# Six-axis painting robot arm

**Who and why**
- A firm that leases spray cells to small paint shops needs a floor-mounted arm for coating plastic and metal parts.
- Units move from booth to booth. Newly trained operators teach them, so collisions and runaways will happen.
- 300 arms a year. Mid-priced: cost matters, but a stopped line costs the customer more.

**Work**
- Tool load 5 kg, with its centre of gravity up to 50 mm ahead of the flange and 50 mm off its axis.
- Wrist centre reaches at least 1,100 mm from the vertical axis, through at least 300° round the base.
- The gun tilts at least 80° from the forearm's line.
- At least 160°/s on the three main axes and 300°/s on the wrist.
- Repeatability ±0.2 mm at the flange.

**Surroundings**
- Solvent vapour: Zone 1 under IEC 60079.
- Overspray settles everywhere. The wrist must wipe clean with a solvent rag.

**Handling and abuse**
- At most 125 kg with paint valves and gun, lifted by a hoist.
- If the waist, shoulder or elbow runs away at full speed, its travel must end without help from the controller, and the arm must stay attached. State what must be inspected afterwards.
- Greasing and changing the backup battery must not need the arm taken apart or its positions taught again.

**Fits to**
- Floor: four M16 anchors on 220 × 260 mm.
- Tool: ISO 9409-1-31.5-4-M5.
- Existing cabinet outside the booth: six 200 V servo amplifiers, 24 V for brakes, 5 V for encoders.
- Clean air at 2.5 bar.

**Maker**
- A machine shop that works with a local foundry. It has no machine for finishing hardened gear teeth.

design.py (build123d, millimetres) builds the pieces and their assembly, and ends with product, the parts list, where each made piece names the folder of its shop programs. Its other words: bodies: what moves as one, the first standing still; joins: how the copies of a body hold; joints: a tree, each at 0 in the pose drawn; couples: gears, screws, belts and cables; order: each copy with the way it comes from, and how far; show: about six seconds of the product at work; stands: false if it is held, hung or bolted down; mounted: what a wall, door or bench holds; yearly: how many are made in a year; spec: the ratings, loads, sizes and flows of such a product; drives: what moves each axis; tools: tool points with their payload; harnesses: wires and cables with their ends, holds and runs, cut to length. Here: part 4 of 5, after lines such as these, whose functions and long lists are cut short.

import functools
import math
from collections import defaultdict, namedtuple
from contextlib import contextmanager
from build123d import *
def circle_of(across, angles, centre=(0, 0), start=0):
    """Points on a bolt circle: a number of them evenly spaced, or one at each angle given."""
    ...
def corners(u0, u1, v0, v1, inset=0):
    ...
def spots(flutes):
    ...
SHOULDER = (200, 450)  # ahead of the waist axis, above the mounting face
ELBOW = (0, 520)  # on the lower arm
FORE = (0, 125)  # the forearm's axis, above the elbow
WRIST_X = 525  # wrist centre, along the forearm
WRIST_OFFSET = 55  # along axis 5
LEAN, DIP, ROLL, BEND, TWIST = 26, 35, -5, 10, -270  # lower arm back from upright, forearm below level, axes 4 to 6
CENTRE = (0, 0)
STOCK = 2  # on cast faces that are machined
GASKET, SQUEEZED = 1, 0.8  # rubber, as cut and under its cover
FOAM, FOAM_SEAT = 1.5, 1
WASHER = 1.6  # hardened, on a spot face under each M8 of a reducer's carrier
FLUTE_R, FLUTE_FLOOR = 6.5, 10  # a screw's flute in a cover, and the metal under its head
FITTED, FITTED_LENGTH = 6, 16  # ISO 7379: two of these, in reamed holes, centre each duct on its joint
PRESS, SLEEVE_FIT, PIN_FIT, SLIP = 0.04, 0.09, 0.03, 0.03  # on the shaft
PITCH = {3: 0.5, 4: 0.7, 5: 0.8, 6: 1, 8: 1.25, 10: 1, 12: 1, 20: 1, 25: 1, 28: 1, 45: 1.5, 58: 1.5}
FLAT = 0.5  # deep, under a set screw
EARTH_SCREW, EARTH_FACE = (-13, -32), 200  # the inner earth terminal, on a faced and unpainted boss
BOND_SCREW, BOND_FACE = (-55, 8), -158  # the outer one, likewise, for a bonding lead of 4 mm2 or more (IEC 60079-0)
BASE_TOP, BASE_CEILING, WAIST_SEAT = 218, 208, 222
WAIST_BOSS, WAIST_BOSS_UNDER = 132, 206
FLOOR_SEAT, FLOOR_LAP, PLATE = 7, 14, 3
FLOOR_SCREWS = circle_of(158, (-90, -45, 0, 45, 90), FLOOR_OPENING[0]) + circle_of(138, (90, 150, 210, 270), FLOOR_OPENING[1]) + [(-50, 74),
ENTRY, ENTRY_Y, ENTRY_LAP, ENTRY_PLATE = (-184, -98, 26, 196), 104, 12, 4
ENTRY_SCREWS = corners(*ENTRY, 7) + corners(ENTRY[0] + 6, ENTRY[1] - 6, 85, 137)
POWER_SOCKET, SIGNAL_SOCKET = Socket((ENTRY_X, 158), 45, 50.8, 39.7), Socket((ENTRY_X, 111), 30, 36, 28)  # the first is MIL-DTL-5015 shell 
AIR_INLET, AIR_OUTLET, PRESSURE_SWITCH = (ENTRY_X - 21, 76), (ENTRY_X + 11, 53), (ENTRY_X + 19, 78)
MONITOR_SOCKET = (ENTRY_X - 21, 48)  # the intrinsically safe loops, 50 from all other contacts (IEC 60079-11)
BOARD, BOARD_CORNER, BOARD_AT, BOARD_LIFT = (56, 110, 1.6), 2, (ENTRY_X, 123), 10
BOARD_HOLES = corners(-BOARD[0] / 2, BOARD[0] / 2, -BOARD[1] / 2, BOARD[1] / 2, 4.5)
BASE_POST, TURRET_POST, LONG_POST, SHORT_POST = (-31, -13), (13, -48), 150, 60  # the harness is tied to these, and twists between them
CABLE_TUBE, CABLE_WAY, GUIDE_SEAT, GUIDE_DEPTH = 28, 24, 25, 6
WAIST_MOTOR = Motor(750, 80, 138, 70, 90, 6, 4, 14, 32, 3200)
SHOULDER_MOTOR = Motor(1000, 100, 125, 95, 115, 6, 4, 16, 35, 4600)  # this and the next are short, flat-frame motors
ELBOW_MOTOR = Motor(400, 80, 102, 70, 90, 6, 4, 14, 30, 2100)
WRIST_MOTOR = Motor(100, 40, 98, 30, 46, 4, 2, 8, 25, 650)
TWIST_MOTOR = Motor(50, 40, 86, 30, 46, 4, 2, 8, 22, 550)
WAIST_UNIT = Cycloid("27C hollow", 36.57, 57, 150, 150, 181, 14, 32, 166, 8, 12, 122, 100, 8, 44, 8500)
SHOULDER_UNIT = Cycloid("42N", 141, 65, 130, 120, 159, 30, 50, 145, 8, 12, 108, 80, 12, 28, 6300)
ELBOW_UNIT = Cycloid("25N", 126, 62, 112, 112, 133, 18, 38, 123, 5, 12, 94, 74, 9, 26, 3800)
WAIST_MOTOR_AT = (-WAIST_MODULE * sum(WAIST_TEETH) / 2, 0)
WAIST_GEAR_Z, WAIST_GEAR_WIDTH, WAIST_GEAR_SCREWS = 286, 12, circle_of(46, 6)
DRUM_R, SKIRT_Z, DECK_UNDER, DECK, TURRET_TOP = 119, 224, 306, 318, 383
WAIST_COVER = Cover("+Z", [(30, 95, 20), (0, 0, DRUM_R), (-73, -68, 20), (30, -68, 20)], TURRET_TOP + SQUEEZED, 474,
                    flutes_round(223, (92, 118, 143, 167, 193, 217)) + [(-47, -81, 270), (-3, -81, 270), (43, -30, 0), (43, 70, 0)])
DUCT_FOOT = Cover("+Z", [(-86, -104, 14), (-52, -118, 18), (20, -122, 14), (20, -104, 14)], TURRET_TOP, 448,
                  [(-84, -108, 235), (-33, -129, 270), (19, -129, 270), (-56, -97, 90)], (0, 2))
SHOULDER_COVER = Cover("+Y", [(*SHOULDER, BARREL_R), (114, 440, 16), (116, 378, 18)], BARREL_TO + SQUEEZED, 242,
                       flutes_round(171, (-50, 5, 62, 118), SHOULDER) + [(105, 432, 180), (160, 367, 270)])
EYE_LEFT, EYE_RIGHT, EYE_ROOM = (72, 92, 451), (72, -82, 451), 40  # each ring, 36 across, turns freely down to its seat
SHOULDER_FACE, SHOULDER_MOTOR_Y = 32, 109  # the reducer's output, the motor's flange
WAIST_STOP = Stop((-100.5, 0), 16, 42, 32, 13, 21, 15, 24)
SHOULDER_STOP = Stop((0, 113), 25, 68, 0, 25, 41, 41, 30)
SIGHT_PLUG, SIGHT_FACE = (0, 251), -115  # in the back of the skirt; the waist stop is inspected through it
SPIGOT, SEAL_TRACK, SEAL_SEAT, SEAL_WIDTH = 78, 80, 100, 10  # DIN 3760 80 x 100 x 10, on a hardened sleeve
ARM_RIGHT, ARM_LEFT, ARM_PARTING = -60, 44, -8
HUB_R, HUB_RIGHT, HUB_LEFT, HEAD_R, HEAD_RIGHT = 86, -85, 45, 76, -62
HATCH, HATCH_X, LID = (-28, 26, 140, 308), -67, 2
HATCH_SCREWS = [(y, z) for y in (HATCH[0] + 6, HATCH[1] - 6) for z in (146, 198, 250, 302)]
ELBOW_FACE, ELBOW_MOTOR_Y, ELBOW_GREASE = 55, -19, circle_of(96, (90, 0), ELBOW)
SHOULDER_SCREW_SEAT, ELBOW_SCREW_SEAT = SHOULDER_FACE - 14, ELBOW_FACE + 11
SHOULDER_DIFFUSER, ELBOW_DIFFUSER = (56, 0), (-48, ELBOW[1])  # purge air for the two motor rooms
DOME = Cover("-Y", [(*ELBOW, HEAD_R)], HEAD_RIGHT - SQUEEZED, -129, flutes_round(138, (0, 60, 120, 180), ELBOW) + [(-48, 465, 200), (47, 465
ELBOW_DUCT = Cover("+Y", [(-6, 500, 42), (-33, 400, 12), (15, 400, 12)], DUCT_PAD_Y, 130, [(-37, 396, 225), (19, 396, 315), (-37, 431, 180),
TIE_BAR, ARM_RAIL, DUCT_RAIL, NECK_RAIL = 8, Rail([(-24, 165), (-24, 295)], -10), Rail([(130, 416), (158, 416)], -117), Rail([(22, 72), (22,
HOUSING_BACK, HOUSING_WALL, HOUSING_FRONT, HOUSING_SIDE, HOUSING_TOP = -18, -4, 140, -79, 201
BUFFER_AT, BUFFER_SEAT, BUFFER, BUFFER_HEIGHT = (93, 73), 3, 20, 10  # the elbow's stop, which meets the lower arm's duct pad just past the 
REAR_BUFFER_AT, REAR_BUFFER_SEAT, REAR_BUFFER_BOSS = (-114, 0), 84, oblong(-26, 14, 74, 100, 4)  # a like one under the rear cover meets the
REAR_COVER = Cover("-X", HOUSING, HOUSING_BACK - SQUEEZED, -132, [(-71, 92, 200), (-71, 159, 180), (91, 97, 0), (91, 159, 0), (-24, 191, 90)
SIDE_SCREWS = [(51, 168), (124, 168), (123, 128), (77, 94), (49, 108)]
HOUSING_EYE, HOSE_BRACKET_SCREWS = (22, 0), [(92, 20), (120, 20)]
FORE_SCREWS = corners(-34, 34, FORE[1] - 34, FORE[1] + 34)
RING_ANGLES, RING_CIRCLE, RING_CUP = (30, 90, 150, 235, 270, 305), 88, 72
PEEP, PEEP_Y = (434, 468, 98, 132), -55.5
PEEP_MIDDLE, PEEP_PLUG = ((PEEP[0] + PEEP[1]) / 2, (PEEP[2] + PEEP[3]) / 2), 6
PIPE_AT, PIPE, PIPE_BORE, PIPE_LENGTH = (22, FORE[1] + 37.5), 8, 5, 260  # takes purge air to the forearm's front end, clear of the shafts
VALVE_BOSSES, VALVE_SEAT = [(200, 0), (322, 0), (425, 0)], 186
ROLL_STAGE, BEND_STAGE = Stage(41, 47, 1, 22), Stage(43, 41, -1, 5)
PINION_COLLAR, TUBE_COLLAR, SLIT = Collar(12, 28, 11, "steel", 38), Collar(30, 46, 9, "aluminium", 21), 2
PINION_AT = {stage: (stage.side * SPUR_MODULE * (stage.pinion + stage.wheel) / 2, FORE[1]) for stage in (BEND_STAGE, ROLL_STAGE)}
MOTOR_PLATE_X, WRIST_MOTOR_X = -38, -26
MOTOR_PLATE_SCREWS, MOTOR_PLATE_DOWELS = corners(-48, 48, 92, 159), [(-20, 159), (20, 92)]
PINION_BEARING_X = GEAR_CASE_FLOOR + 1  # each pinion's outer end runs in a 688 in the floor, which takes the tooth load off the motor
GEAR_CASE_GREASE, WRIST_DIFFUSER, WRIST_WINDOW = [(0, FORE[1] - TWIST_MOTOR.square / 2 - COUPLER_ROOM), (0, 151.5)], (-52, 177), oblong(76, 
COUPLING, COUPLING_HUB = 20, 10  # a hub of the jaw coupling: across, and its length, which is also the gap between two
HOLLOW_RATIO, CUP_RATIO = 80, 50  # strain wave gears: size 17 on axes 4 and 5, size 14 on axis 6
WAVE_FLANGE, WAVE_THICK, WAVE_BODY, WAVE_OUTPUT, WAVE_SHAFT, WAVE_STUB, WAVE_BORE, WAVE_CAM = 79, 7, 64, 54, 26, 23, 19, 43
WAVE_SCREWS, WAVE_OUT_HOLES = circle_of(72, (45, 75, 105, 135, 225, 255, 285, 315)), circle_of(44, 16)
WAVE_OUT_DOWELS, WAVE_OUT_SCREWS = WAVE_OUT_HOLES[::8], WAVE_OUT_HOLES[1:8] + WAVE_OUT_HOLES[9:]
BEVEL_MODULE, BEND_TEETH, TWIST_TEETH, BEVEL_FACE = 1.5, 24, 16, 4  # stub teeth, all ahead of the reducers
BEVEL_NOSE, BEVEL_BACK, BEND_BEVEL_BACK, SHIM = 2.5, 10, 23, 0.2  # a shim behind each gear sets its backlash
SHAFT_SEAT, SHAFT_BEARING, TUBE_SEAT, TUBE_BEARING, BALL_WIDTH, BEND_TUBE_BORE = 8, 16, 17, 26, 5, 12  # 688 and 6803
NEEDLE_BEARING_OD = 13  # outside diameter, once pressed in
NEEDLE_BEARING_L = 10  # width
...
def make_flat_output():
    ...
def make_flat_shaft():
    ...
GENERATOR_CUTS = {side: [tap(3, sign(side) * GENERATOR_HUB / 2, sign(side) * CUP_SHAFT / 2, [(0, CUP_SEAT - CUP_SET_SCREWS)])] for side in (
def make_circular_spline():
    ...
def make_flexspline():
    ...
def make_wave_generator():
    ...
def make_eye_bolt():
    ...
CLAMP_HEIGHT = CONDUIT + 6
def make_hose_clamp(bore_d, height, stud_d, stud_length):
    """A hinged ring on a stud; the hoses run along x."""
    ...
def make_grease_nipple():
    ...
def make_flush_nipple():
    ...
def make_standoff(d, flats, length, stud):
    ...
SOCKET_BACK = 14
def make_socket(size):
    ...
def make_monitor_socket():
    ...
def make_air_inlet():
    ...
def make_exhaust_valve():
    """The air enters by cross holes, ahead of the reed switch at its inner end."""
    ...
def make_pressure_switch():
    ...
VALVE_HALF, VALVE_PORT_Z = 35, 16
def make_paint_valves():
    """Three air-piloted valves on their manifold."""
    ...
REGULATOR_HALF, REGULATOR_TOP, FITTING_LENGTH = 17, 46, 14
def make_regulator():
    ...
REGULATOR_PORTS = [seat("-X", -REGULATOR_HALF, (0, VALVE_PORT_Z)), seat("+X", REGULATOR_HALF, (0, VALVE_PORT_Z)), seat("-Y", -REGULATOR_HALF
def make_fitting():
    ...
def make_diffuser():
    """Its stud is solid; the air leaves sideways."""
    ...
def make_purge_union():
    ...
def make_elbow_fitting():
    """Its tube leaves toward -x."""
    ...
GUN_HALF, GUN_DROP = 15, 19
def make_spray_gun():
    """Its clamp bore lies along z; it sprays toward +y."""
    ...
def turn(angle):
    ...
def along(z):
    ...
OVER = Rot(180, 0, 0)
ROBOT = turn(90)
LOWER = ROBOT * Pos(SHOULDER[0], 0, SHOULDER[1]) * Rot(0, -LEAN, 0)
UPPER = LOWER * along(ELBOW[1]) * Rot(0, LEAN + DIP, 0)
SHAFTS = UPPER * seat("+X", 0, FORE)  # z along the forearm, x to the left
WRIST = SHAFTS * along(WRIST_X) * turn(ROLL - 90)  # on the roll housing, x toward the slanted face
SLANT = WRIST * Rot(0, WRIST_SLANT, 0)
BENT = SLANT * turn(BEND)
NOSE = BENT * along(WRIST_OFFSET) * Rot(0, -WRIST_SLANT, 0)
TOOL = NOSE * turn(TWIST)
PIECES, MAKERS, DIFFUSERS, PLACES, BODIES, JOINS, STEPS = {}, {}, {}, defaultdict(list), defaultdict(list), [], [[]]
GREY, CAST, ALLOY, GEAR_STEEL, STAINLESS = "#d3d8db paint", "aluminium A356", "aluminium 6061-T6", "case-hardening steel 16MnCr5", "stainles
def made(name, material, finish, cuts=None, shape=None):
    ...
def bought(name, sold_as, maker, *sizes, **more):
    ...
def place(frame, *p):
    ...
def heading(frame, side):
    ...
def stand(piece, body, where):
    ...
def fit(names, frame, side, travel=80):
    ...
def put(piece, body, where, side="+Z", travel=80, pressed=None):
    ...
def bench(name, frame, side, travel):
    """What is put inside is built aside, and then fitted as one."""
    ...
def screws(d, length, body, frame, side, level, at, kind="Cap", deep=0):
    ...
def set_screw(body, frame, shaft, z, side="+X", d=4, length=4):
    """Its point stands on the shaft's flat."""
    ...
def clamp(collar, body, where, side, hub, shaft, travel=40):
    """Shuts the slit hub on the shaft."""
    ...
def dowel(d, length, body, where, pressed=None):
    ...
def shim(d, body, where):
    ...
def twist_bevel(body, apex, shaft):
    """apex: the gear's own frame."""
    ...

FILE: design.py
def bend_bevel(body, apex, shaft):
    shim(TUBE_SEAT, body, apex * along(BEND_BEVEL_BACK))
    gear = put(made("Bend bevel", GEAR_STEEL, "blackened steel", BEND_BEVEL_CUTS), body, apex, "-Z", pressed=shaft)
    set_screw(body, apex, TUBE_SEAT, BEND_BEVEL_SCREW)
    return gear


def sheet_on(piece, body, frame, side, level, thickness):
    """Lays a flat piece, drawn in that side's own coordinates, on the level."""
    plane = across(side, level)
    outward = plane.z_dir.dot(way(side)) > 0
    where = frame * (plane if outward else plane.offset(-thickness)).location
    return put(piece, body, where, "+Z" if outward else "-Z", 160)


def gasket(name, material="rubber FKM"):
    return made(name, material, "grey rubber")


def close(cover, piece, cuts, seal, body, frame):
    sheet_on(gasket(seal), body, frame, cover.side, cover.foot - sign(cover.side) * SQUEEZED, GASKET)
    put(made(piece, CAST, GREY, cuts), body, frame, cover.side, 160)
    screws(5, 20, body, frame, cover.side, cover.foot + sign(cover.side) * FLUTE_FLOOR, spots(cover.flutes), deep=max(abs(cover.top - cover.foot) - 35, 0))


def close_duct(duct, piece, cuts, body, frame, neck, side):
    """neck: the root of its spigot, which slides into the lip seal from that side."""
    sheet_on(gasket(piece + " gasket"), body, frame, duct.side, duct.foot - SQUEEZED, GASKET)
    with bench(piece.lower(), frame, side, 160):
        wear_sleeve(SEAL_WIDTH + 2, body, neck, put(made(piece, CAST, GREY, cuts), body, frame))
    screws(5, 20, body, frame, duct.side, duct.foot + FLUTE_FLOOR, screw_spots(duct), deep=30)
    fitted = bought("Fitted screw", "shoulder screw 6 x 16, M5, ISO 7379, 12.9, black oxide", make_fitted_screw, material="alloy steel 12.9", finish="blackened steel", grams=7.3, threads=[thread(5, (0, 0, -2.4), (0, 0, -9.5), True)])
    fit([stand(fitted, body, frame * seat(duct.side, duct.foot + FLUTE_FLOOR - FITTED_LENGTH, p)) for p in screw_spots(duct, True)], frame, duct.side)


def stud(d, length):
    return [thread(d, (0, 0, 0), (0, 0, -length), True)]


def tapped(d, top, bottom, at):
    return threads_of({"+Z": [tap(d, top, bottom, at)]})


def shaft_seal(shaft, outside, width, name="Shaft seal"):
    return bought(f"{name} {shaft}", f"rotary shaft seal {shaft} x {outside} x {width}, FKM", make_shaft_seal, shaft, outside, width, material="rubber FKM", finish="black rubber", grams=round(shaft * width / 14))


def wear_sleeve(length, body, where, on):
    sold = f"wear sleeve {SPIGOT} x {SEAL_TRACK} x {length}, stainless, 50 HRC, plunge-ground, bore H7"
    sleeve = put(bought(f"Wear sleeve {length}", sold, make_ring, SPIGOT, SEAL_TRACK, length, material="stainless steel 420", finish="ground steel", grams=2 * length), body, where, travel=40, pressed=on)
    JOINS.append([sleeve, on, "glue"])  # retaining compound, which also seals under it


def o_ring(groove, body, frame):
    size = round(groove[0])
    put(bought(f"O-ring {size}", f"ORING {size}x{O_RING}", make_o_ring, size, material="rubber FKM"), body, frame * along((groove[1] + groove[2]) / 2), "-Z", 30)


def ball_bearing(name, where, side, inner, outer, travel=40):
    """inner, outer: (body, the copy that this ring is pressed to, unless it floats or lies between shoulders)."""
    rings = [stand(bought(f"Bearing {name} {part}", f"BEARING {name}", maker, name), on[0], where) for part, maker, on in (("inner", make_inner_ring, inner), ("outer", make_outer_ring, outer))]
    JOINS.extend([ring, on[1], "press"] for ring, on in zip(rings, (inner, outer)) if on[1])
    fit(rings, where, side, travel)


def needle_bearing(where, side):
    sold = f"drawn cup needle bearing HK0910, {TWIST_SHAFT} x {NEEDLE_BEARING_OD} x {NEEDLE_BEARING_L}"
    cup = stand(bought("Needle cup", sold, make_needle_bearing_cup, material="case-hardened sheet steel", finish="bright steel", grams=2.2), "bend tube", where)
    needles = stand(bought("Needles", sold, make_needle_bearing_needles, material="bearing steel 100Cr6 needles in a steel cage", finish="bright steel", grams=1.8), "twist shaft", where)
    JOINS.extend([cup, "Bend tube-1", how] for how in ("press", "glue"))  # no shoulder keeps it from its way, so it goes into its N7 seat with retaining compound
    fit([cup, needles], where, side, NEEDLE_DEPTH + 30)


def roller_bearing(sizes, grams, where, side, inner, outer):
    sold = "crossed roller bearing {} x {} x {}".format(*sizes)
    fit([stand(bought(f"Crossed roller {sizes[0]} {part}", sold, make_roller_ring, *sizes, part == "inner", material="bearing steel", finish="ground steel", grams=g), body, where)
         for part, body, g in zip(("inner", "outer"), (inner, outer), grams)], where, side, 100)


def servo(name, motor, body, rotor_body, where, spin=0):
    sold = f"AC servomotor 200 V {motor.watts} W, {motor.square} mm flange, with shaft seal, 24 V brake and 17-bit absolute encoder, for up to 6,000 rpm"
    hole = tapped(5, motor.reach, motor.reach - 12, [CENTRE]) if has_key(motor) else []
    pair = [stand(bought(f"{name} motor", sold, make_motor, motor, material="aluminium", finish="black paint", grams=round(0.75 * motor.grams)), body, where),
            stand(bought(f"{name} rotor", sold, make_rotor, motor, material="steel", finish="bright steel", grams=round(0.25 * motor.grams), threads=hole), rotor_body, where * turn(spin))]
    fit(pair, where, "-Z")
    return pair


def bolt_motor(motor, length, body, where):
    screws(motor.screw, length, body, where, "-Z", -motor_flange(motor), motor_screws(motor, CENTRE))


def cycloid_name(unit):
    return f"two-stage cycloidal reducer {unit.size}, {unit.ratio} to 1, with angular contact main bearings"


def steel_unit(grams, **more):
    return dict(material="alloy steel", finish="grey steel", grams=round(grams), **more)


def cycloid(name, unit, case_body, carrier_body, where, spin=0):
    return [stand(bought(f"{name} reducer case", cycloid_name(unit), make_cycloid_case, unit, **steel_unit(0.37 * unit.grams)), case_body, where),
            stand(bought(f"{name} reducer carrier", cycloid_name(unit), make_cycloid_carrier, unit, **steel_unit(0.6 * unit.grams, threads=tapped(8, 0, CARRIER_THREAD, carrier_screws(unit, CENTRE)))), carrier_body, where * turn(spin))]


def geared_motor(name, unit, motor, body, where):
    rotor = name.lower() + " rotor"
    with bench(name.lower() + " motor", where, "-Z", 160):
        pair = servo(name, motor, body, rotor, where)
        put(bought(f"{name} reducer input", cycloid_name(unit), make_cycloid_input, unit, motor, **steel_unit(0.03 * unit.grams)), rotor, where)
        screws(5, 30, rotor, where, "+Z", motor.reach + INPUT_SCREW, [CENTRE])
    return pair


def wave_part(axis, part, maker, grams, body, where, **more):
    sold = {"Roll": f"strain wave reducer, size 17, {HOLLOW_RATIO} to 1, 22 N m, hollow, sealed and greased, driven from the tapped side",
            "Bend": f"strain wave reducer, flat hat unit 17, {HOLLOW_RATIO} to 1, 15 N m, hollow, sealed and greased, with crossed roller bearing",
            "Twist": f"strain wave reducer, cup component set 14, {CUP_RATIO} to 1, 5.4 N m, boss drilled for six M4 and two dowels"}[axis]
    return stand(bought(f"{axis} reducer {part}", sold, maker, **steel_unit(grams, **more)), body, where)


def coupling_hub(where, side):
    threads = threads_of({"+X": [tap(4, COUPLING / 2, SHAFT_SEAT / 2 - FLAT, [(0, -COUPLING_HUB / 2)])]})
    put(bought("Coupling hub", "hub of a backlash-free jaw coupling, size 9, 8 mm bore", make_coupling_hub, material="aluminium", finish="aluminium", grams=9, threads=threads), "twist shaft", where, side)
    set_screw("twist shaft", where, SHAFT_SEAT, -COUPLING_HUB / 2, length=6)


def stop_pin(name, stop, body, where, casting_copy):
    pin = put(made(f"{name} stop", "alloy steel 42CrMo4", "blackened steel"), body, where, pressed=casting_copy)
    pad = bought(f"{name} stop pad", f"polyurethane sleeve {stop.tip} x {stop.pad} x {stop.length}, 95 Shore A", make_stop_pad, stop, material="polyurethane rubber", finish="light grey plastic", grams=round((stop.pad * stop.narrow - stop.tip**2) * stop.length / 1000))
    JOINS.append([put(pad, body, where * along(stop.free)), pin, "glue"])


def grease_ports(body, frame, side, level, ports):
    put(bought("Grease nipple", "grease nipple DIN 71412 A M6", make_grease_nipple, material="steel", finish="zinc steel", grams=3, threads=stud(6, 5)), body, frame * seat(side, level, ports[0]))
    screws(6, 8, body, frame, side, level, ports[1:], "Button")  # taken out to let the old grease go


def screw_plug(d, length, metal, finish, body, where):
    sold = f"taper screw plug M{d}x{PITCH[d]}, {metal}, hexagon socket"
    put(bought(f"Screw plug M{d}", sold, make_set_screw, d, length, material=metal, finish=finish, grams=round(d * d * length / 200), threads=stud(d, length)), body, where, travel=30)


def wrist_grease(body, frame, inlet, *outlets):
    nipple = bought("Flush nipple", "funnel grease nipple DIN 3405 A M6", make_flush_nipple, material="steel", finish="zinc steel", grams=2, threads=stud(6, 6))
    put(nipple, body, frame * seat(inlet.side, inlet.seat, inlet.at), travel=30)
    for port in outlets:
        screw_plug(6, 6, "steel", "zinc steel", body, frame * seat(port.side, port.seat, port.at))


def plug_wells(host, body, frame, shape, cuts):
    """Shuts each well in the wrist's skin; the two for the short bend screws open into the nose's bore, and need none."""
    wells = [(side, tilt, well, at) for side, tilt, work in sides(cuts) for well in work if well.kind == "sink" and well.at != BEND_SCREWS[12] for at in well.at]
    for k, (side, tilt, well, at) in enumerate(wells, 1):
        piece = bought(f"{host} plug {k}", f"FKM sealing plug for a {well.d} mm hole, trimmed flush", make_wrist_plug, shape, side, tilt, well, at, material="rubber FKM", finish="light grey plastic", grams=0.5)
        put(piece, body, frame, (tilt * Pos(way(side))).position, 30, f"{host}-1")


LOCK_WASHER, LUG = 0.6, 0.8


def earth_terminal(name, d, length, where, travel):
    """One serrated washer bites the bare casting under the lug, and one locks the screw; gives the lug's place."""
    washer = bought(f"{name} lock washer", f"serrated lock washer DIN 6798 A, M{d}", make_ring, d + 0.3, d + 5, LOCK_WASHER, material="spring steel", finish="zinc steel", grams=0.3)
    for level in (0, LOCK_WASHER + LUG):
        put(washer, "base", where * along(level), travel=travel)
    put(bought(f"{name} screw", f"ISO4762 M{d}x{length}", make_cap_screw, d, length, finish="brass"), "base", where * along(2 * LOCK_WASHER + LUG), travel=travel)
    return where * along(LOCK_WASHER)


def tie_post(name, length):
    return bought(name, f"hexagon standoff M5 x {length}, male and female", make_standoff, 5, 8, length, 6, material="steel", finish="zinc steel", grams=round(0.42 * length), threads=stud(5, 6) + tapped(5, length, length - 10, [CENTRE]))


def diffuser(room, body, where):
    piece = bought("Purge diffuser", "push-in air diffuser for 3 mm tube, on a solid M5 stud", make_diffuser, material="brass", finish="nickel", grams=5, threads=stud(5, 5))
    DIFFUSERS[room + " purge"] = put(piece, body, where), where


def carrier_bolts(unit, length, body, frame, side, level):
    at = carrier_screws(unit, CENTRE)
    fit([stand(bought("Washer M8", "ISO7089 M8", make_ring, 8.4, 16, WASHER, finish="blackened steel"), body, frame * seat(side, level, p)) for p in at], frame, side, 60)
    screws(8, length, body, frame, side, level + sign(side) * WASHER, at)


EYE_BOLT = bought("Eye bolt", "eye bolt DIN580 M8, 140 kg, steel C15E, zinc-plated", make_eye_bolt, material="forged steel C15E", finish="zinc steel", grams=47, threads=stud(8, 13))

# ---- Axis 1
put(made("Base", "cast iron", GREY, BASE_CUTS), "base", ROBOT)
put(made("Cable tube", "steel C45", "blackened steel"), "base", ROBOT, pressed="Base-1")
stop_pin("Waist", WAIST_STOP, "base", ROBOT * seat("+Z", BASE_TOP, WAIST_STOP.at), "Base-1")
put(tie_post("Long tie post", LONG_POST), "base", ROBOT * seat("-Z", WAIST_BOSS_UNDER - STOCK, BASE_POST), travel=220)
EARTH_SEAT = earth_terminal("Earth", 5, 12, ROBOT * seat("-Z", EARTH_FACE, EARTH_SCREW), 220)
BOND_SEAT = earth_terminal("Bonding", 6, 16, ROBOT * seat("-Y", BOND_FACE, BOND_SCREW), 40)
with bench("turret", ROBOT, "+Z", 140):
    put(made("Turret", CAST, GREY, TURRET_CUTS | SIGHT_CUTS), "turret", ROBOT)
    screw_plug(10, 7, "brass", "brass", "turret", ROBOT * seat("-X", SIGHT_FACE - 3, SIGHT_PLUG))
    with bench("waist reducer", ROBOT, "-Z", 120):
        at = ROBOT * along(WAIST_SEAT)
        sleeve = bought("Waist reducer input", cycloid_name(WAIST_UNIT), make_waist_input, **steel_unit(0.03 * WAIST_UNIT.grams, threads=tapped(4, WAIST_INPUT_FACE, WAIST_UNIT.length + 0.5, WAIST_GEAR_SCREWS)))
        fit(cycloid("Waist", WAIST_UNIT, "turret", "base", at) + [stand(sleeve, "waist gear", at)], at, "+Z")
        put(made("Waist gear", GEAR_STEEL, "blackened steel"), "waist gear", ROBOT * along(WAIST_GEAR_Z) * turn(180))
        screws(4, 18, "waist gear", ROBOT, "+Z", WAIST_GEAR_Z + WAIST_GEAR_WIDTH, WAIST_GEAR_SCREWS)
    screws(8, 30, "turret", ROBOT, "-Z", WAIST_SEAT + WAIST_UNIT.flange_from, case_screws(WAIST_UNIT, CENTRE))
carrier_bolts(WAIST_UNIT, 30, "base", ROBOT, "-Z", WAIST_BOSS_UNDER)
put(shaft_seal(*SMALL_SEAL), "turret", ROBOT * along(DECK - SMALL_SEAL[2]), pressed="Turret-1")
for side, level in (("+Z", DECK + 1), ("-Z", WAIST_BOSS_UNDER - STOCK)):
    put(bought("Cable guide", f"bell-mouth conduit bush for a {GUIDE_SEAT} mm bore", make_cable_guide, material="POM", finish="white plastic", grams=2), "base", ROBOT * seat(side, level), travel=220, pressed="Cable tube-1")
grease_ports("turret", ROBOT, "+Z", DECK, WAIST_GREASE)
put(tie_post("Tie post", SHORT_POST), "turret", ROBOT * seat("+Z", DECK, TURRET_POST))
diffuser("waist", "turret", ROBOT * seat("+Z", DECK + SHORT_POST, TURRET_POST))
WAIST_MOTOR_SEAT = ROBOT * seat("-Z", DECK, WAIST_MOTOR_AT, -90)
with bench("waist motor", ROBOT, "+Z", 160):
    WAIST_DRIVE = servo("Waist", WAIST_MOTOR, "turret", "waist rotor", WAIST_MOTOR_SEAT, -90)
    at = WAIST_MOTOR_SEAT * turn(-90) * along(WAIST_MOTOR.reach)
    put(made("Waist pinion", GEAR_STEEL, "blackened steel"), "waist rotor", at * along(-WAIST_PINION_WIDTH))
    put(bought("End washer", "large washer ISO 7094 5 x 18 x 2", make_ring, 5.5, 18, 2, material="steel", finish="zinc steel", grams=4), "waist rotor", at)
    screws(5, 12, "waist rotor", at, "+Z", 2, [CENTRE], "Button")
bolt_motor(WAIST_MOTOR, 16, "turret", WAIST_MOTOR_SEAT)

# ---- Axis 2
at = ROBOT * seat("+Y", SHOULDER_FACE, SHOULDER)
fit(cycloid("Shoulder", SHOULDER_UNIT, "turret", "lower arm", at, -LEAN), at, "+Z", 160)
at = ROBOT * seat("+Y", 0, SHOULDER)
put(made("Motor flange", ALLOY, "aluminium", MOTOR_FLANGE_CUTS), "turret", at)

screws(8, 40, "turret", at, "+Z", HAT_BRIM, case_screws(SHOULDER_UNIT, CENTRE))
grease_ports("turret", at, "+Z", SHOULDER_MOTOR_Y, SHOULDER_GREASE)
diffuser("shoulder", "turret", at * seat("+Z", SHOULDER_MOTOR_Y, SHOULDER_DIFFUSER))
SHOULDER_MOTOR_SEAT = ROBOT * seat("-Y", SHOULDER_MOTOR_Y, SHOULDER, 180)
SHOULDER_DRIVE = geared_motor("Shoulder", SHOULDER_UNIT, SHOULDER_MOTOR, "turret", SHOULDER_MOTOR_SEAT)
bolt_motor(SHOULDER_MOTOR, 20, "turret", SHOULDER_MOTOR_SEAT)
for at in (EYE_LEFT, EYE_RIGHT):
    put(EYE_BOLT, "turret", ROBOT * seat("+Z", at[2], at, 120))
with bench("lower arm", ROBOT, "-Y", 200):
    put(made("Lower arm", CAST, GREY, LOWER_ARM_CUTS), "lower arm", LOWER)
    stop_pin("Shoulder", SHOULDER_STOP, "lower arm", LOWER * seat("+Y", ARM_LEFT, SHOULDER_STOP.at), "Lower arm-1")
carrier_bolts(SHOULDER_UNIT, 30, "lower arm", LOWER, "-Y", SHOULDER_SCREW_SEAT)
put(shaft_seal(SEAL_TRACK, SEAL_SEAT, SEAL_WIDTH), "lower arm", LOWER * seat("-Y", HUB_RIGHT + SEAL_WIDTH), pressed="Lower arm-1")
close_duct(DUCT_FOOT, "Shoulder duct", SHOULDER_DUCT_CUTS, "turret", ROBOT, ROBOT * seat("+Y", DUCT_NECK, SHOULDER), "-Y")

# ---- Axis 3
at = LOWER * seat("-Y", ELBOW_FACE, ELBOW)
fit(cycloid("Elbow", ELBOW_UNIT, "lower arm", "upper arm", at, -LEAN - DIP), at, "-Z", 140)
screws(5, 30, "lower arm", at, "-Z", ELBOW_UNIT.flange_from, case_screws(ELBOW_UNIT, CENTRE))
grease_ports("lower arm", LOWER, "-Y", ELBOW_MOTOR_Y, ELBOW_GREASE)
diffuser("elbow", "lower arm", LOWER * seat("-Y", ELBOW_MOTOR_Y, ELBOW_DIFFUSER))
ELBOW_MOTOR_SEAT = LOWER * seat("+Y", ELBOW_MOTOR_Y, ELBOW, 90)
ELBOW_DRIVE = geared_motor("Elbow", ELBOW_UNIT, ELBOW_MOTOR, "lower arm", ELBOW_MOTOR_SEAT)
bolt_motor(ELBOW_MOTOR, 18, "lower arm", ELBOW_MOTOR_SEAT)
put(made("Elbow housing", CAST, GREY, ELBOW_HOUSING_CUTS), "upper arm", UPPER, "+Y", 240)
buffer = bought("Elbow buffer", f"polyurethane buffer {BUFFER} x {BUFFER_HEIGHT}, 90 Shore A, on an M6 stud", make_buffer, material="polyurethane rubber", finish="light grey plastic", grams=6, threads=stud(6, 8))
put(buffer, "upper arm", UPPER * seat("-Z", BUFFER_SEAT, BUFFER_AT), travel=10)
carrier_bolts(ELBOW_UNIT, 25, "upper arm", UPPER, "+Y", ELBOW_SCREW_SEAT)
put(shaft_seal(SEAL_TRACK, SEAL_SEAT, SEAL_WIDTH), "upper arm", UPPER * seat("+Y", ELBOW_SPIGOT_END), pressed="Elbow housing-1")
close_duct(ELBOW_DUCT, "Elbow duct", ELBOW_DUCT_CUTS, "lower arm", LOWER, LOWER * seat("-Y", ELBOW_DUCT.foot, ELBOW), "+Y")
with bench("forearm", UPPER, "+X", 80):
    put(made("Forearm", CAST, GREY, FOREARM_CUTS), "upper arm", UPPER)
    JOINS.append([put(made("Purge pipe", ALLOY, "aluminium", PIPE_CUTS), "upper arm", UPPER * seat("+X", HOUSING_FRONT, PIPE_AT), "-Z", PIPE_LENGTH + 20), "Forearm-1", "glue"])
    union = bought("Purge union", "round pneumatic fitting M6 for 3 mm tube, driven by a hexagon key", make_purge_union, material="brass", finish="nickel", grams=5, threads=stud(6, 5))
    at = UPPER * seat("-X", HOUSING_FRONT, PIPE_AT)
    DIFFUSERS["forearm purge"] = put(union, "upper arm", at), at
for y, z in FORE_SCREWS:  # each is set through the side window
    names = screws(6, 20, "upper arm", UPPER, "-X", HOUSING_FRONT - 10, [(y, z)])
    STEPS[-1][-1] = {"put": names, "path": [heading(UPPER, move) for move in ((-50, 0, 0), (0, 0, 140 - z), (0, -130, 0))]}

# ---- The wrist with its three shafts, packed with grease; each gear is turned so that its teeth mesh
APEX = SHAFTS * along(WRIST_X) * OVER
BEND_INPUT, IDLER = (SLANT * turn(90 - ROLL + 180 / teeth) for teeth in (BEND_TEETH, TWIST_TEETH))
NOSE_SHAFT = NOSE * turn(90 - ROLL - BEND)
with bench("wrist", SHAFTS, "+Z", 540):
    with bench("shafts", SHAFTS, "+Z", 20):
        put(made("Bend tube", "steel C45", "blackened steel"), "bend tube", SHAFTS)
        for x, side in zip(NEEDLES_AT, ("-Z", "+Z")):
            needle_bearing(SHAFTS * along(x), side)
        with bench("roll hub", WRIST, "+Z", 40):
            put(made("Roll hub", "aluminium 7075-T6", "aluminium", shape=ROLL_HUB_SHAPE), "roll housing", WRIST)
            ball_bearing("6803", WRIST * along(TUBE_BEARING_BACK), "-Z", ("bend tube", "Bend tube-1"), ("roll housing", "Roll hub-1"))
            put(made("Hub ring", "steel C45", "blackened steel", shape=HUB_RING_SHAPE), "roll housing", WRIST, "-Z", 30)
        gear = bend_bevel("bend tube", APEX, "Bend tube-1")
        with bench("twist shaft", SHAFTS, "+Z", 560):
            put(made("Twist shaft", "hardened shaft steel", "ground steel"), "twist shaft", SHAFTS)  # sold ground to h6, 60 HRC, straight within 0.1 in a metre
            ball_bearing("688", APEX * along(BEVEL_BACK), "-Z", ("twist shaft", None), ("bend tube", gear))
            twist_bevel("twist shaft", APEX, "Twist shaft-1")
    with bench("roll housing", WRIST, "+Z", 80):
        put(made("Roll housing", ALLOY, GREY, ROLL_HOUSING_CUTS), "roll housing", WRIST)
        wear_sleeve(ROLL_SEAM - ROLL_BACK, "roll housing", WRIST * along(ROLL_SEAM) * OVER, "Roll housing-1")
    at, fixed = WRIST * along(ROLL_FLANGE) * OVER, APEX * along(-ROLL_FLANGE)
    fit([wave_part("Roll", "housing", make_wave_housing, 505, "roll housing", at), wave_part("Roll", "input", make_wave_shaft, 130, "roll tube", fixed),
         wave_part("Roll", "output", make_wave_output, 200, "upper arm", fixed, threads=tapped(3, WAVE_OUT, WAVE_OUT - 7, WAVE_OUT_SCREWS))], at, "+Z", 540)
    screws(3, 16, "roll housing", at, "+Z", WAVE_THICK, WAVE_SCREWS)
    at = SHAFTS * along(WRIST_X)
    for p in WAVE_OUT_DOWELS:
        dowel(4, 10, "upper arm", at * seat("-Z", ROLL_FIXED + 5, p), "Roll reducer output-1")
    with bench("wrist ring", at, "-Z", 560):
        put(made("Wrist ring", ALLOY, GREY, WRIST_RING_CUTS), "upper arm", at)
        put(shaft_seal(*ROLL_SEAL, "Roll seal"), "upper arm", at * along(RING_FRONT - ROLL_SEAL[2]), pressed="Wrist ring-1")
    put(made("Pressure ring", "spring steel", "blackened steel"), "upper arm", at * along(RING_FLOOR - PRESSURE_RING), "-Z", 520)
    screws(3, 12, "upper arm", at, "-Z", RING_FLOOR - PRESSURE_RING, WAVE_OUT_SCREWS)
    o_ring((RING_CUP, RING_BACK - O_RING_GROOVE, RING_BACK), "upper arm", at)
    put(made("Roll tube", "aluminium 7075-T6", "aluminium", ROLL_TUBE_CUTS), "roll tube", SHAFTS, "-Z", 520)
    clamp(TUBE_COLLAR, "roll tube", SHAFTS * along(ROLL_TUBE_END - TUBE_COLLAR.width), "-Z", "Roll tube-1", "Roll reducer input-1", 520)
    ball_bearing("6205", SHAFTS * along(ROLL_BEARING_X), "-Z", ("roll tube", "Roll tube-1"), ("upper arm", None), 80)
    for name, stage, body, bearing, inside in (("Roll", ROLL_STAGE, "roll tube", "6803", "bend tube"), ("Bend", BEND_STAGE, "bend tube", "688", "twist shaft")):
        at = SHAFTS * along(stage.x)
        gear = put(made(name + " gear", GEAR_STEEL, "blackened steel", WHEEL_CUTS[stage]), body, at, "-Z", pressed=f"{name} tube-1")
        set_screw(body, at, WHEEL_SEATS[stage], SPUR_SCREW)
        ball_bearing(bearing, at, "-Z", (inside, None), (body, gear), 60)
    coupling_hub(SHAFTS * along(TWIST_SHAFT_BACK) * OVER, "+Z")
    with bench("bend reducer", SLANT, "+Z", 80):
        threads = [t for at in BEND_SCREWS.values() for t in tapped(3, BEND_OUT, BEND_OUT - 8, at)]
        fit([wave_part("Bend", "housing", make_flat_housing, 260, "roll housing", SLANT), wave_part("Bend", "input", make_flat_shaft, 80, "bend input", BEND_INPUT),
             wave_part("Bend", "output", make_flat_output, 220, "bend housing", BENT, threads=threads)], SLANT, "+Z")
        put(shaft_seal(*BEND_SEAL), "roll housing", SLANT * along(BEND_RING_END - BEND_SEAL[2]), pressed="Bend reducer housing-1")
        dowel(4, 10, "bend housing", BENT * seat("+Z", BEND_OUT - 5, BEND_DOWEL[0]))
        gear = bend_bevel("bend input", BEND_INPUT, "Bend reducer input-1")
        ball_bearing("688", IDLER * along(BEVEL_BACK), "-Z", ("idler", "Idler shaft-1"), ("bend input", gear))
        put(made("Idler shaft", "steel C45", "blackened steel"), "idler", IDLER)
        ball_bearing("688", IDLER * along(WRIST_OFFSET - BEVEL_BEARING_END), "+Z", ("idler", "Idler shaft-1"), ("bend input", "Bend reducer input-1"))
        for at in (IDLER, IDLER * along(WRIST_OFFSET) * OVER):
            twist_bevel("idler", at, "Idler shaft-1")
    screws(3, 20, "roll housing", SLANT, "+Z", BEND_RING_END, BEND_RING_SCREWS)
    fit([stand(made("Bend housing", ALLOY, GREY, BEND_HOUSING_CUTS, BEND_HOUSING_SHAPE), "bend housing", NOSE)], SLANT, "+Z")
    for length, at in BEND_SCREWS.items():
        screws(3, length, "bend housing", BENT, "+Z", BEND_SCREW_SEATS[length], at, deep=40)
    with bench("nose", NOSE, "+Z", 80):  # cap and nose are screwed home, not pushed
        put(made("Tool flange", "stainless steel 420", "stainless steel", TOOL_FLANGE_CUTS, TOOL_FLANGE_SHAPE), "flange", TOOL)
        with bench("seal cap", NOSE, "-Z", 60):
            put(made("Seal cap", "brass C360", "brass", shape=SEAL_CAP_SHAPE), "bend housing", NOSE)
            put(shaft_seal(*SMALL_SEAL), "bend housing", NOSE * along(CAP_END - SMALL_SEAL[2]), pressed="Seal cap-1")
        roller_bearing(TWIST_ROLLER, (22, 28), NOSE * along(TWIST_BEARING), "-Z", "flange", "bend housing")
        put(made("Spindle nut", "steel C45", "blackened steel", shape=SPINDLE_NUT_SHAPE), "flange", TOOL, "-Z", 30)
        for p in CUP_OUT_DOWELS:
            dowel(3, 8, "flange", TOOL * seat("-Z", SPINDLE_BACK + 5, p), "Tool flange-1")
        put(made("Wrist nose", ALLOY, GREY, NOSE_CUTS, NOSE_SHAPE), "bend housing", NOSE, "-Z")
        cup = along(CUP_SEAT) * OVER
        fit([wave_part("Twist", "output", make_flexspline, 18, "flange", TOOL * cup)], NOSE, "-Z")
        screws(4, 10, "flange", TOOL, "-Z", SPINDLE_BACK - CUP_BOSS, CUP_OUT_SCREWS, deep=20)
        fit([wave_part("Twist", "ring", make_circular_spline, 45, "bend housing", NOSE * cup)], NOSE, "-Z")
        with bench("nose shaft", NOSE, "-Z", 60):
            put(made("Nose shaft", "steel C45", "blackened steel"), "nose shaft", NOSE_SHAFT)
            ball_bearing("688", NOSE * along(NOSE_BEARING), "+Z", ("nose shaft", "Nose shaft-1"), ("bend housing", "Bearing carrier-1"))
            fit([wave_part("Twist", "input", make_wave_generator, 27, "nose shaft", NOSE_SHAFT * cup, threads=threads_of(GENERATOR_CUTS))], NOSE, "+Z")
            for side in NOSE_SHAFT_CUTS:
                set_screw("nose shaft", NOSE_SHAFT, CUP_SHAFT, CUP_SET_SCREWS, side, 3)
            put(made("Bearing carrier", "aluminium 7075-T6", "aluminium"), "bend housing", NOSE, "-Z")
            ball_bearing("688", NOSE * along(BEVEL_BACK), "-Z", ("nose shaft", "Nose shaft-1"), ("bend housing", "Bearing carrier-1"))
            twist_bevel("nose shaft", NOSE_SHAFT, "Nose shaft-1")
        screws(3, 20, "bend housing", NOSE, "-Z", CARRIER_BACK, CUP_SCREWS)
    screws(4, 8, "bend housing", NOSE, "+Y", (NOSE_PILOT - 2 * SLIP) / 2 + 8, [(0, NOSE_LOCK)], "Set")
    wrist_grease("roll housing", WRIST, ROLL_INLET, ROLL_OUTLET)
    wrist_grease("bend housing", NOSE, BEND_INLET, BEND_OUTLET, NOSE_OUTLET)
    plug_wells("Roll housing", "roll housing", WRIST, ROLL_HOUSING_SHAPE, ROLL_HOUSING_CUTS)
    plug_wells("Bend housing", "bend housing", NOSE, BEND_HOUSING_SHAPE, BEND_HOUSING_CUTS)
    plug_wells("Wrist nose", "bend housing", NOSE, NOSE_SHAPE, NOSE_CUTS)
for at, angle in zip(RING_SCREWS, RING_ANGLES):  # each drops into its pocket, and takes a short-arm key with its two ends 30 degrees apart, which is the swing that it has
    names = screws(5, 16, "upper arm", UPPER, "-X", RING_SCREW_SEAT, [at])
    STEPS[-1][-1] = {"put": names, "path": [heading(UPPER, (-17, 0, 0)), heading(UPPER, (0, *circle_of(80, [angle])[0]))]}

# ---- The three wrist motors, on their dowelled plate; the shafts ahead of it turn freely until teeth and jaws have found each other
BEND_MOTOR_SEAT, ROLL_MOTOR_SEAT = (UPPER * seat("+X", WRIST_MOTOR_X, at, 90) for at in PINION_AT.values())
TWIST_MOTOR_SEAT = UPPER * seat("+X", MOTOR_PLATE_X, FORE, 90)
WRIST_DRIVES = {}
for at in MOTOR_PLATE_DOWELS:
    dowel(5, 24, "upper arm", UPPER * seat("-X", HOUSING_BACK + 8, at), "Elbow housing-1")
spider = bought("Coupling spider", "spider of a backlash-free jaw coupling, size 9, 92 Shore A, 3 N m", make_spider, material="polyurethane rubber", finish="yellow plastic", grams=2)
put(spider, "twist shaft", SHAFTS * along(TWIST_SHAFT_BACK) * OVER)
with bench("wrist drives", SHAFTS, "-Z", 120):
    sheet_on(made("Motor plate", ALLOY, "aluminium", MOTOR_PLATE_CUTS), "upper arm", UPPER, "-X", HOUSING_BACK, MOTOR_PLATE_THICK)
    grease_ports("upper arm", UPPER, "-X", MOTOR_PLATE_X, GEAR_CASE_GREASE)
    for axis, stage, at in (("bend", BEND_STAGE, BEND_MOTOR_SEAT), ("roll", ROLL_STAGE, ROLL_MOTOR_SEAT)):
        WRIST_DRIVES[axis] = servo("Wrist", WRIST_MOTOR, "upper arm", axis + " rotor", at, -90)
        bolt_motor(WRIST_MOTOR, 12, "upper arm", at)
        at = UPPER * seat("+X", 0, PINION_AT[stage])
        with bench(axis + " pinion", at, "+Z", 80):
            gear = put(made(axis.capitalize() + " pinion", GEAR_STEEL, "blackened steel"), axis + " rotor", at * along(PINION_FACE[stage]) * OVER)
            ball_bearing("688", at * along(PINION_BEARING_X), "+Z", (axis + " rotor", gear), ("upper arm", None))
            clamp(PINION_COLLAR, axis + " rotor", at * along(PINION_BACK), "-Z", gear, WRIST_DRIVES[axis][1])
    with bench("twist motor", SHAFTS, "-Z", 140):
        WRIST_DRIVES["twist"] = servo("Twist", TWIST_MOTOR, "upper arm", "twist shaft", TWIST_MOTOR_SEAT)
        coupling_hub(TWIST_MOTOR_SEAT * along(TWIST_MOTOR.reach), "+Z")
    bolt_motor(TWIST_MOTOR, 12, "upper arm", TWIST_MOTOR_SEAT)
screws(5, 30, "upper arm", UPPER, "-X", MOTOR_PLATE_X, MOTOR_PLATE_SCREWS)
diffuser("wrist", "upper arm", UPPER * seat("-X", HOUSING_BACK, WRIST_DIFFUSER))  # its air crosses the three motors to the cable window

# ---- Entry plate and board
for side in ("-Y", "+Y"):
    sheet_on(gasket("Entry gasket"), "base", ROBOT, side, sign(side) * ENTRY_Y, GASKET)
ENTRY_INSIDE, ENTRY_OUTSIDE = ENTRY_Y + SQUEEZED, ENTRY_Y + SQUEEZED + ENTRY_PLATE

with bench("entry plate", ROBOT, "-Y", 100):
    sheet_on(made("Entry plate", "mild steel S235", "black paint", ENTRY_CUTS), "base", ROBOT, "-Y", -ENTRY_INSIDE, ENTRY_PLATE)
    for name, rating, size in (("Power", "37 poles, 500 V, 13 A without end and 22 A peak", POWER_SOCKET), ("Signal", "26 poles, 60 V 3 A", SIGNAL_SOCKET)):
        at = ROBOT * seat("-Y", -ENTRY_OUTSIDE, size.at)
        put(bought(name + " socket", "sealed circular flange socket, " + rating, make_socket, size, material="aluminium", finish="nickel", grams=round(size.hole**2 / 14)), "base", at)
        screws(3, 8, "base", at, "+Z", 3, socket_screws(size))
    put(bought("Air inlet", "push-in bulkhead distributor M12x1, one tube to five", make_air_inlet, material="brass", finish="nickel", grams=25, threads=stud(12, 6)), "base", ROBOT * seat("-Y", -ENTRY_OUTSIDE, AIR_INLET))
    put(bought("Exhaust valve", "purge relief valve M20x1, 50 mbar, 250 L/min, with flame arrester and Ex ia flow switch, 100 L/min, potted leads", make_exhaust_valve,
               material="brass", finish="brass", grams=110, threads=stud(20, 6)), "base", ROBOT * seat("-Y", -ENTRY_OUTSIDE, AIR_OUTLET))
    put(bought("Pressure switch", "differential pressure switch M10x1, 5 mbar, Ex ia, potted leads", make_pressure_switch, material="brass", finish="brass", grams=45, threads=stud(10, 4)), "base", ROBOT * seat("+Y", -ENTRY_INSIDE, PRESSURE_SWITCH))
    put(bought("Monitor socket", "sealed M12 panel socket, 4 poles, light blue, for Ex i circuits", make_monitor_socket, material="brass", finish="#5b9bd5 plastic", grams=16, threads=stud(12, 6)), "base", ROBOT * seat("-Y", -ENTRY_OUTSIDE, MONITOR_SOCKET))
screws(5, 12, "base", ROBOT, "-Y", -ENTRY_OUTSIDE, ENTRY_SCREWS, "Button")
BOARD_SEAT = ROBOT * seat("-Y", ENTRY_INSIDE - BOARD_LIFT, BOARD_AT)
with bench("battery lid", ROBOT, "+Y", 100):
    sheet_on(made("Battery lid", "mild steel S235", GREY, BATTERY_LID_CUTS), "base", ROBOT, "+Y", ENTRY_INSIDE, ENTRY_PLATE)
    post = bought("Board post", "hexagon standoff M3 x 10, male and female", make_standoff, 3, 5.5, BOARD_LIFT, ENTRY_PLATE, material="brass", finish="nickel", grams=2, threads=stud(3, ENTRY_PLATE) + tapped(3, BOARD_LIFT, BOARD_LIFT - 6, [CENTRE]))
    fit([stand(post, "base", ROBOT * seat("-Y", ENTRY_INSIDE, at)) for at in BOARD_POSTS], ROBOT, "-Y")
    put(made("Encoder board", "FR4", "green"), "base", BOARD_SEAT)
    screws(3, 6, "base", BOARD_SEAT, "+Z", BOARD[2], BOARD_HOLES, "Button")
screws(5, 12, "base", ROBOT, "+Y", ENTRY_OUTSIDE, ENTRY_SCREWS, "Button")

# ---- Covers, once the harness is in
close(WAIST_COVER, "Waist cover", WAIST_COVER_CUTS, "Waist gasket", "turret", ROBOT)
close(SHOULDER_COVER, "Shoulder cover", SHOULDER_COVER_CUTS, "Shoulder gasket", "turret", ROBOT)
close(DOME, "Elbow dome", ELBOW_DOME_CUTS, "Dome gasket", "lower arm", LOWER)
close(REAR_COVER, "Rear cover", REAR_COVER_CUTS, "Rear gasket", "upper arm", UPPER)
put(buffer, "upper arm", UPPER * seat("-Z", REAR_BUFFER_SEAT, REAR_BUFFER_AT), travel=10)
for lid, seal, body, frame, side, level, d, at in (("Arm hatch", "Hatch gasket", "lower arm", LOWER, "-X", HATCH_X, 4, HATCH_SCREWS),
                                                   ("Side plate", "Side gasket", "upper arm", UPPER, "-Y", HOUSING_SIDE, 4, SIDE_SCREWS),
                                                   ("Forearm plate", "Forearm gasket", "upper arm", UPPER, "-Y", PEEP_Y, 3, corners(*PEEP, 4.5))):
    sheet_on(gasket(seal, "foam"), body, frame, side, level + FOAM_SEAT, FOAM)
    sheet_on(made(lid, "aluminium 5052-H32", GREY), body, frame, side, level, LID)
    screws(d, 8, body, frame, side, level - LID, at, "Button")
plug = bought("Blanking plug", f"FKM sealing plug for a {PEEP_PLUG} mm hole", make_blanking_plug, material="rubber FKM", finish="light grey plastic", grams=0.4)
put(plug, "upper arm", UPPER * seat("-Y", PEEP_Y - LID, PEEP_MIDDLE), pressed="Forearm plate-1")
sheet_on(gasket("Floor gasket"), "base", ROBOT, "-Z", FLOOR_SEAT, GASKET)
sheet_on(made("Floor plate", "mild steel S235", GREY), "base", ROBOT, "-Z", FLOOR_SEAT - SQUEEZED, PLATE)
screws(5, 10, "base", ROBOT, "-Z", FLOOR_SEAT - SQUEEZED - PLATE, FLOOR_SCREWS, "Button")
put(EYE_BOLT, "upper arm", UPPER * seat("+Z", HOUSING_TOP, HOUSING_EYE))

# ---- Paint gear
VALVE_DECK = UPPER * along(VALVE_SEAT + ENTRY_PLATE)
sheet_on(made("Valve plate", STAINLESS, "stainless steel", VALVE_PLATE_CUTS), "upper arm", UPPER, "+Z", VALVE_SEAT, ENTRY_PLATE)
screws(6, 10, "upper arm", VALVE_DECK, "+Z", 0, VALVE_BOSSES, "Button")
VALVES, REGULATOR = VALVE_DECK * Pos(VALVE_AT), VALVE_DECK * Pos(REGULATOR_AT)
put(bought("Paint valves", "air-piloted colour change valve stack, three valves, with separate ways for atomising, trigger and pilot air", make_paint_valves, material="stainless steel", finish="stainless steel", grams=450), "upper arm", VALVES)
screws(4, 8, "upper arm", VALVES, "+Z", 4, VALVE_SCREWS, "Button")
ports = [thread(6, port.position, (port * along(-6)).position) for port in REGULATOR_PORTS]
put(bought("Paint regulator", "air-operated paint pressure regulator", make_regulator, material="stainless steel", finish="stainless steel", grams=320, threads=ports), "upper arm", REGULATOR)
screws(4, 8, "upper arm", REGULATOR, "+Z", 4, REGULATOR_SCREWS, "Button")
for port, kind in zip(REGULATOR_PORTS, ("fitting", "fitting", "elbow", "fitting")):
    maker = make_elbow_fitting if kind == "elbow" else make_fitting
    put(bought(f"Hose {kind}", f"push-in {kind} M6 for 4 mm paint tube", maker, material="brass", finish="brass", grams=9, threads=stud(6, 5)), "upper arm", REGULATOR * port, travel=15)
put(made("Valve guard", "aluminium 5052-H32", "aluminium"), "upper arm", VALVE_DECK * Pos(GUARD[0], 0, 0), travel=100)
screws(4, 6, "upper arm", VALVE_DECK, "+Z", SHEET, GUARD_SCREWS, "Button")
ARM_BRACKET = UPPER * Pos(*HOSE_BRACKET_SCREWS[0], HOUSING_TOP) * Pos(-12, 0, 0)
put(made("Hose bracket", STAINLESS, "stainless steel"), "upper arm", ARM_BRACKET)
screws(5, 10, "upper arm", UPPER, "+Z", HOUSING_TOP + PLATE, HOSE_BRACKET_SCREWS, "Button")
sheet_on(made("Hose stay", "mild steel S235", GREY), "turret", ROBOT, "-Y", STAY_Y, STAY)
screws(5, 10, "turret", ROBOT, "-Y", STAY_Y - STAY, STAY_SCREWS, "Button")
CLAMP_SEAT = LOWER * seat("-Y", CLAMP_LEVEL, HOSE_CLAMP, 131)
GUN_CLAMP_SEAT = VALVE_DECK * seat("+Z", 0, GUN_CLAMP, 25)
for name, d, height, screw, body, at in (("Hose clamp", 2 * CONDUIT, CLAMP_HEIGHT, (5, 6), "lower arm", CLAMP_SEAT), ("Gun hose clamp", 10, VALVE_PORT_Z, (4, 4), "upper arm", GUN_CLAMP_SEAT)):
    put(bought(name, f"hinged nylon conduit clamp {d} mm on an M{screw[0]} stud", make_hose_clamp, d, height, *screw, material="PA6", finish="white plastic", grams=round(d / 5), threads=stud(*screw)), body, at)
FACE = TOOL * along(FLANGE_FACE)
dowel(5, 8, "flange", FACE * seat("+Z", -5, FLANGE_DOWEL[0]))
with bench("gun bracket", FACE, "+Z", 40):
    put(made("Gun foot", STAINLESS, "stainless steel"), "flange", FACE)
    JOINS.append([put(made("Gun rod", STAINLESS, "stainless steel"), "flange", FACE * along(-2)), "Gun foot-1", "weld"])
screws(5, 10, "flange", FACE, "+Z", GUN_FOOT, FLANGE_SCREWS, "Button")
GUN = FACE * along(-2) * Pos(rod_path() @ 1) * Rot(0, ROD_BENDS[0] - ROD_BENDS[1], 0) * along(-GUN_HALF - 1) * turn(GUN_TURN)
put(bought("Spray gun", "compact automatic air spray gun, 1.0 mm nozzle", make_spray_gun, material="aluminium", finish="#9c2f6b paint", grams=240, threads=[thread(5, (-11, 0, 0), (-5, 0, 0))]), "flange", GUN, travel=40)
screws(5, 8, "flange", GUN, "-X", -ROD / 2 - 8, [CENTRE])


# ======== Wiring
# Rails, all from the cabinet, whose stop button opens the contactor ahead of its six servo amplifiers and lets the brakes fall in:
#   200 V three-phase from each amplifier to its motor: 4.4, 6.3, 2.6, 0.9, 0.9 and 0.6 A, three times that for a second; power socket, wires U, V, W and PE 1 to 6; wire PE earths the base, and so does a bonding lead outside it
#   24 V from each brake relay to its brake: 0.4 A at most; power socket, wires BK and BK0 1 to 6
#   5 V, 0.6 A, fused on the encoder board, to the six encoders; signal socket, board, one screened cable each with the data pair PS and PSN; each screen ends on a pin FG, which the board's posts earth
# The purge controller keeps all of these, and the data pairs, cut off on all poles until the purge is over, and cuts them off when the pressure falls (Ex pxb). Only two are live without it, and both are intrinsically safe:
#   3.6 V from the board's cell to the encoders' turn counters, in the encoder cables, behind two resistors and two diodes in series: 9 mA into a short, 18 mA with one part failed (Ex ib).
#     The 5 V is off while the battery lid is open, so a service cell on the board's plug J8 keeps the counters while the cell is changed
#   8 V, 8 mA from two isolating switch amplifiers [Ex ia] in the cabinet, through the pressure switch and through the exhaust's flow switch; their own blue socket and blue-sleeved wires
# Purge air goes by tube to each of the four motor rooms and to the forearm's front end, and back along the cable ways to the exhaust valve in the base. The five tubes throttle it from 2.5 bar to the rooms' 50 mbar
# and pass 175 L/min, or 130 at their smallest bore. The flow switch must report 100 L/min for three minutes: seven changes of the 42 L that the castings hold when empty
MOTOR_WIRES = [("AWG18", 4.4), ("AWG16", 6.3), ("AWG20", 2.6), ("AWG24", 0.9), ("AWG24", 0.9), ("AWG24", 0.6)]
MOTORS = [(WAIST_DRIVE[0], WAIST_MOTOR, WAIST_MOTOR_SEAT), (SHOULDER_DRIVE[0], SHOULDER_MOTOR, SHOULDER_MOTOR_SEAT), (ELBOW_DRIVE[0], ELBOW_MOTOR, ELBOW_MOTOR_SEAT),
          (WRIST_DRIVES["roll"][0], WRIST_MOTOR, ROLL_MOTOR_SEAT), (WRIST_DRIVES["bend"][0], WRIST_MOTOR, BEND_MOTOR_SEAT), (WRIST_DRIVES["twist"][0], TWIST_MOTOR, TWIST_MOTOR_SEAT)]
CABINET_PINS = [net for pair in ("PS", "PSN") for net in ("FG", "+5V_IN", "GND", *(f"{pair}{axis}" for axis in range(6, 0, -1)))]


def encoder_nets(axis):
    return ["FG", "+5V", "GND", "VBAT", "GND", f"PS{axis}", f"PSN{axis}"]


def end(on, by, frame, at, out, **more):
    return {"on": on, "by": by, "at": place(frame, *at), "out": heading(frame, out), **more}


def hold(frame, at, side, tie=None):
    return {"at": place(frame, *at), "along": heading(frame, side)} | ({"tie": tie} if tie else {})


def led(frame, *points):
    return [place(frame, *p) for p in points]


def hose(kind, d, start, finish, colour):
    return {"kind": f"{colour} {kind}", "d": d, "from": start, "to": finish, "finish": f"{colour} plastic"}


def cores(nets, colours, supply_amps):
    """Pin to like pin; FG is the screen's drain wire."""
    return [[net, str(pin), str(pin), "bare" if net == "FG" else colour, supply_amps if net[0] in "+G" else 0.02] for pin, (net, colour) in enumerate(zip(nets, colours), 1)]


def socket_back(name, by, socket, amps):
    return end("Entry plate-1", by, ROBOT, point("Y", socket.at, SOCKET_BACK - ENTRY_OUTSIDE), "+Y", drawn=name, amps=amps)


def valve_end(y, z=VALVE_PORT_Z):
    return end("Paint valves-1", "fitting", VALVES, (VALVE_HALF, y, z), "+X", row=heading(VALVES, "+Y"))


def regulator_end(fitting, port, at=(0, 0, FITTING_LENGTH), out="+Z"):
    return end(fitting, "fitting", REGULATOR * REGULATOR_PORTS[port], at, out)


ARM_ENDS = {
    "power": socket_back("Power socket-1", "M40 37", POWER_SOCKET, 13),
    "signal": socket_back("Signal socket-1", "M23 26", SIGNAL_SOCKET, 3),
    "earth": end("Base-1", "ring M5", EARTH_SEAT, (0, 0, 0), "+X", row=heading(EARTH_SEAT, "+Z")),
    "air": end("Air inlet-1", "fitting", ROBOT, (AIR_INLET[0], 18 - ENTRY_OUTSIDE, AIR_INLET[1]), "+Y"),
    **{name: end(copy, "fitting", where, (0, 0, FITTING_LENGTH), "+Z") for name, (copy, where) in DIFFUSERS.items()},
    "cabinet": {"board": "Encoder board-1", "ref": "J7"},
}
ARM_WIRES = [["PE", "power.37", "earth.1", "AWG16 green-yellow PTFE", 0]]
ARM_CABLES = [*[hose("PU hose 3x2", 3, "air", name, "blue") for name in DIFFUSERS],
              {"kind": "8x2x0.14 screened twisted-pair cable", "d": 6, "from": "signal", "to": "cabinet", "cores": cores(CABINET_PINS, ["white"] * 9 + ["brown"] * 9, 0.3)}]
for axis, ((copy, motor, frame), (size, amps)) in enumerate(zip(MOTORS, MOTOR_WIRES), 1):
    for name, by, encoder, rating in (("motor", "Mini-Fit 2x3", False, {"amps": 13}), ("encoder", "Micro-Fit 2x4", True, {})):  # high-current contacts in the first
        ARM_ENDS[f"{name}{axis}"] = end(copy, by, frame, motor_socket(motor, encoder), "+X", row=heading(frame, "+Y"), keyed="by a numbered sleeve", fitted_in_place=True, **rating)
    ARM_ENDS[f"board{axis}"] = {"board": "Encoder board-1", "ref": f"J{axis}", "keyed": "by a numbered sleeve"}
    leads = [(net, f"{size} {colour}", amps) for net, colour in (("U", "red"), ("V", "white"), ("W", "blue"))] + [("PE", f"{size} green-yellow", 0), ("BK", "AWG26 black", 0.4), ("BK0", "AWG26 grey", 0.4)]
    ARM_WIRES += [[f"{net}_{axis}", f"power.{6 * axis - 6 + pin}", f"motor{axis}.{pin}", f"{wire} PTFE", load] for pin, (net, wire, load) in enumerate(leads, 1)]
    ARM_CABLES.append({"kind": "3x2x0.08 screened twisted-pair robot cable", "d": 3.2, "from": f"board{axis}", "to": f"encoder{axis}",
                       "cores": cores(encoder_nets(axis), ("bare", "red", "black", "orange", "brown", "blue", "white"), 0.1)})

ARM_HOLDS = {
    "board fork": hold(ROBOT, (-122, 30, 133), "-Y"),
    "base fork": hold(ROBOT, (-96, -15, 80), (0.3, 0, -1)),
    "base": hold(ROBOT, (BASE_POST[0] + 12.5, BASE_POST[1] + 5, 66), "+Z", "Long tie post-1"),
    "turret": hold(ROBOT, (TURRET_POST[0] - 13.5, TURRET_POST[1], 368), "-Z", "Tie post-1"),
    "turret fork": hold(ROBOT, (60, 45, 345), (0, 1, 0.3)),
    "waist fork": hold(ROBOT, (-10, 84, 425), (-1, 0, 0.3)),
    "shoulder fork": hold(ROBOT, (124, 190, 398), (0, 1, 1)),
    "duct": hold(ROBOT, (144, DUCT_RAIL.y, DUCT_RAIL.ends[0][1] + 10), "+X", "Shoulder duct-1") | {"after": "Shoulder duct gasket-1"},
    "arm foot": hold(LOWER, (ARM_RAIL.ends[0][0] - 11.5, ARM_RAIL.y, 180), "+Z", "Lower arm-1"),
    "arm head": hold(LOWER, (ARM_RAIL.ends[1][0] - 11.5, ARM_RAIL.y, 280), "+Z", "Lower arm-1"),
    "elbow fork": hold(LOWER, (-2, -62, 428), (0, -1, 0.3)),
    "neck": hold(UPPER, (NECK_RAIL.ends[0][0] + 9.5, NECK_RAIL.y, 86), "+Z", "Elbow housing-1"),
    "wrist fork": hold(UPPER, (-42, 83, 128), "-X"),
}
SLEEVES = {4: "red sleeve", 5: "yellow sleeve", 6: "blue sleeve"}  # the wrist motors' like plugs lie side by side, so their numbered sleeves differ in colour too
ARM_RUNS = [
    *[[f"board{axis}", length, "board fork"] for axis, length in enumerate((70, 62, 58, 58, 65, 70), 1)],
    ["board fork", 90, "base fork"],
    ["signal", 225, *led(ROBOT, (-148, 0, 95)), "cabinet"],
    {"via": ["power", 150, *led(ROBOT, (-128, -40, 148)), "base fork"], "cover": "braid"},
    ["base fork", 280, *led(ROBOT, (-60, -42, 55), (5, -50, 110), (28, -38, 185)), "earth"],
    ["air", 185, *led(ROBOT, (-166, -45, 92), (-150, -20, 126), (-118, -14, 122)), "base fork"],
    {"via": ["base fork", 150, *led(ROBOT, (-78, -12, 36), (-50, -10, 23), (-25, -8, 38)), "base", 448, *led(ROBOT, (0, 0, 200), (0, 0, 320), (4, 8, 390), (4, -20, 424), (0, -46, 400)), "turret"], "cover": "braid"},
    {"via": ["turret", 180, *led(ROBOT, (20, -62, 336), (58, -30, 335)), "turret fork", 135, *led(ROBOT, (32, 70, 356), (14, 76, 390)), "waist fork"], "cover": "ties"},
    ["waist fork", 60, "motor1"],
    ["waist fork", 75, "encoder1"],
    ["waist fork", 265, *led(ROBOT, (-22, 70, 448), (10, 58, 440), (30, 20, 412), (30, -30, 418)), "waist purge"],
    {"via": ["turret fork", 190, *led(ROBOT, (85, 80, 362), (118, 108, 381), (120, 150, 382)), "shoulder fork"], "cover": "ties"},
    ["shoulder fork", 65, "motor2"],
    ["shoulder fork", 85, "encoder2"],
    ["shoulder fork", 235, *led(ROBOT, (150, 212, 392), (235, 200, 392), (258, 160, 436)), "shoulder purge"],
    {"via": ["turret", 305, *led(ROBOT, (-8, -78, 335), (-14, -108, 370), (-4, -108, 412), (19, -109, 422), (60, -115, 422)), "duct"], "cover": "ties"},
    ["duct", 315, *led(ROBOT, (182, -112, 440), (200, -75, 450)), *led(LOWER, (-8, -25, 25), (-38, -10, 110)), "arm foot", 101, "arm head"],
    {"via": ["arm head", 180, *led(LOWER, (-12, -20, 390)), "elbow fork"], "cover": "ties"},
    ["elbow fork", 48, "motor3"],
    ["elbow fork", 78, "encoder3"],
    ["elbow fork", 140, *led(LOWER, (-22, -80, 458), (-47, -74, 490)), "elbow purge"],
    ["arm head", 450, *led(LOWER, (-18, 0, 380), (-9, 50, 410), (-9, 92, 412), (-9, 113, 440), (-12, 118, 485), (-8, 100, 520)), *led(UPPER, (20, 81, 36)), "neck", 105, *led(UPPER, (10, 83, 124)), "wrist fork"],
    ["neck", 180, *led(UPPER, (40, 78, 122), (60, 56, 154), (90, 27, 163)), "forearm purge"],
    ["wrist fork", 205, *led(UPPER, (-64, 74, 156), (-58, 20, 170), (-60, -34, 176)), "wrist purge"],
    {"via": ["wrist fork", 115, *led(UPPER, (-80, 75, 156), (-88, 60, 182)), "motor4"], "cover": SLEEVES[4]},
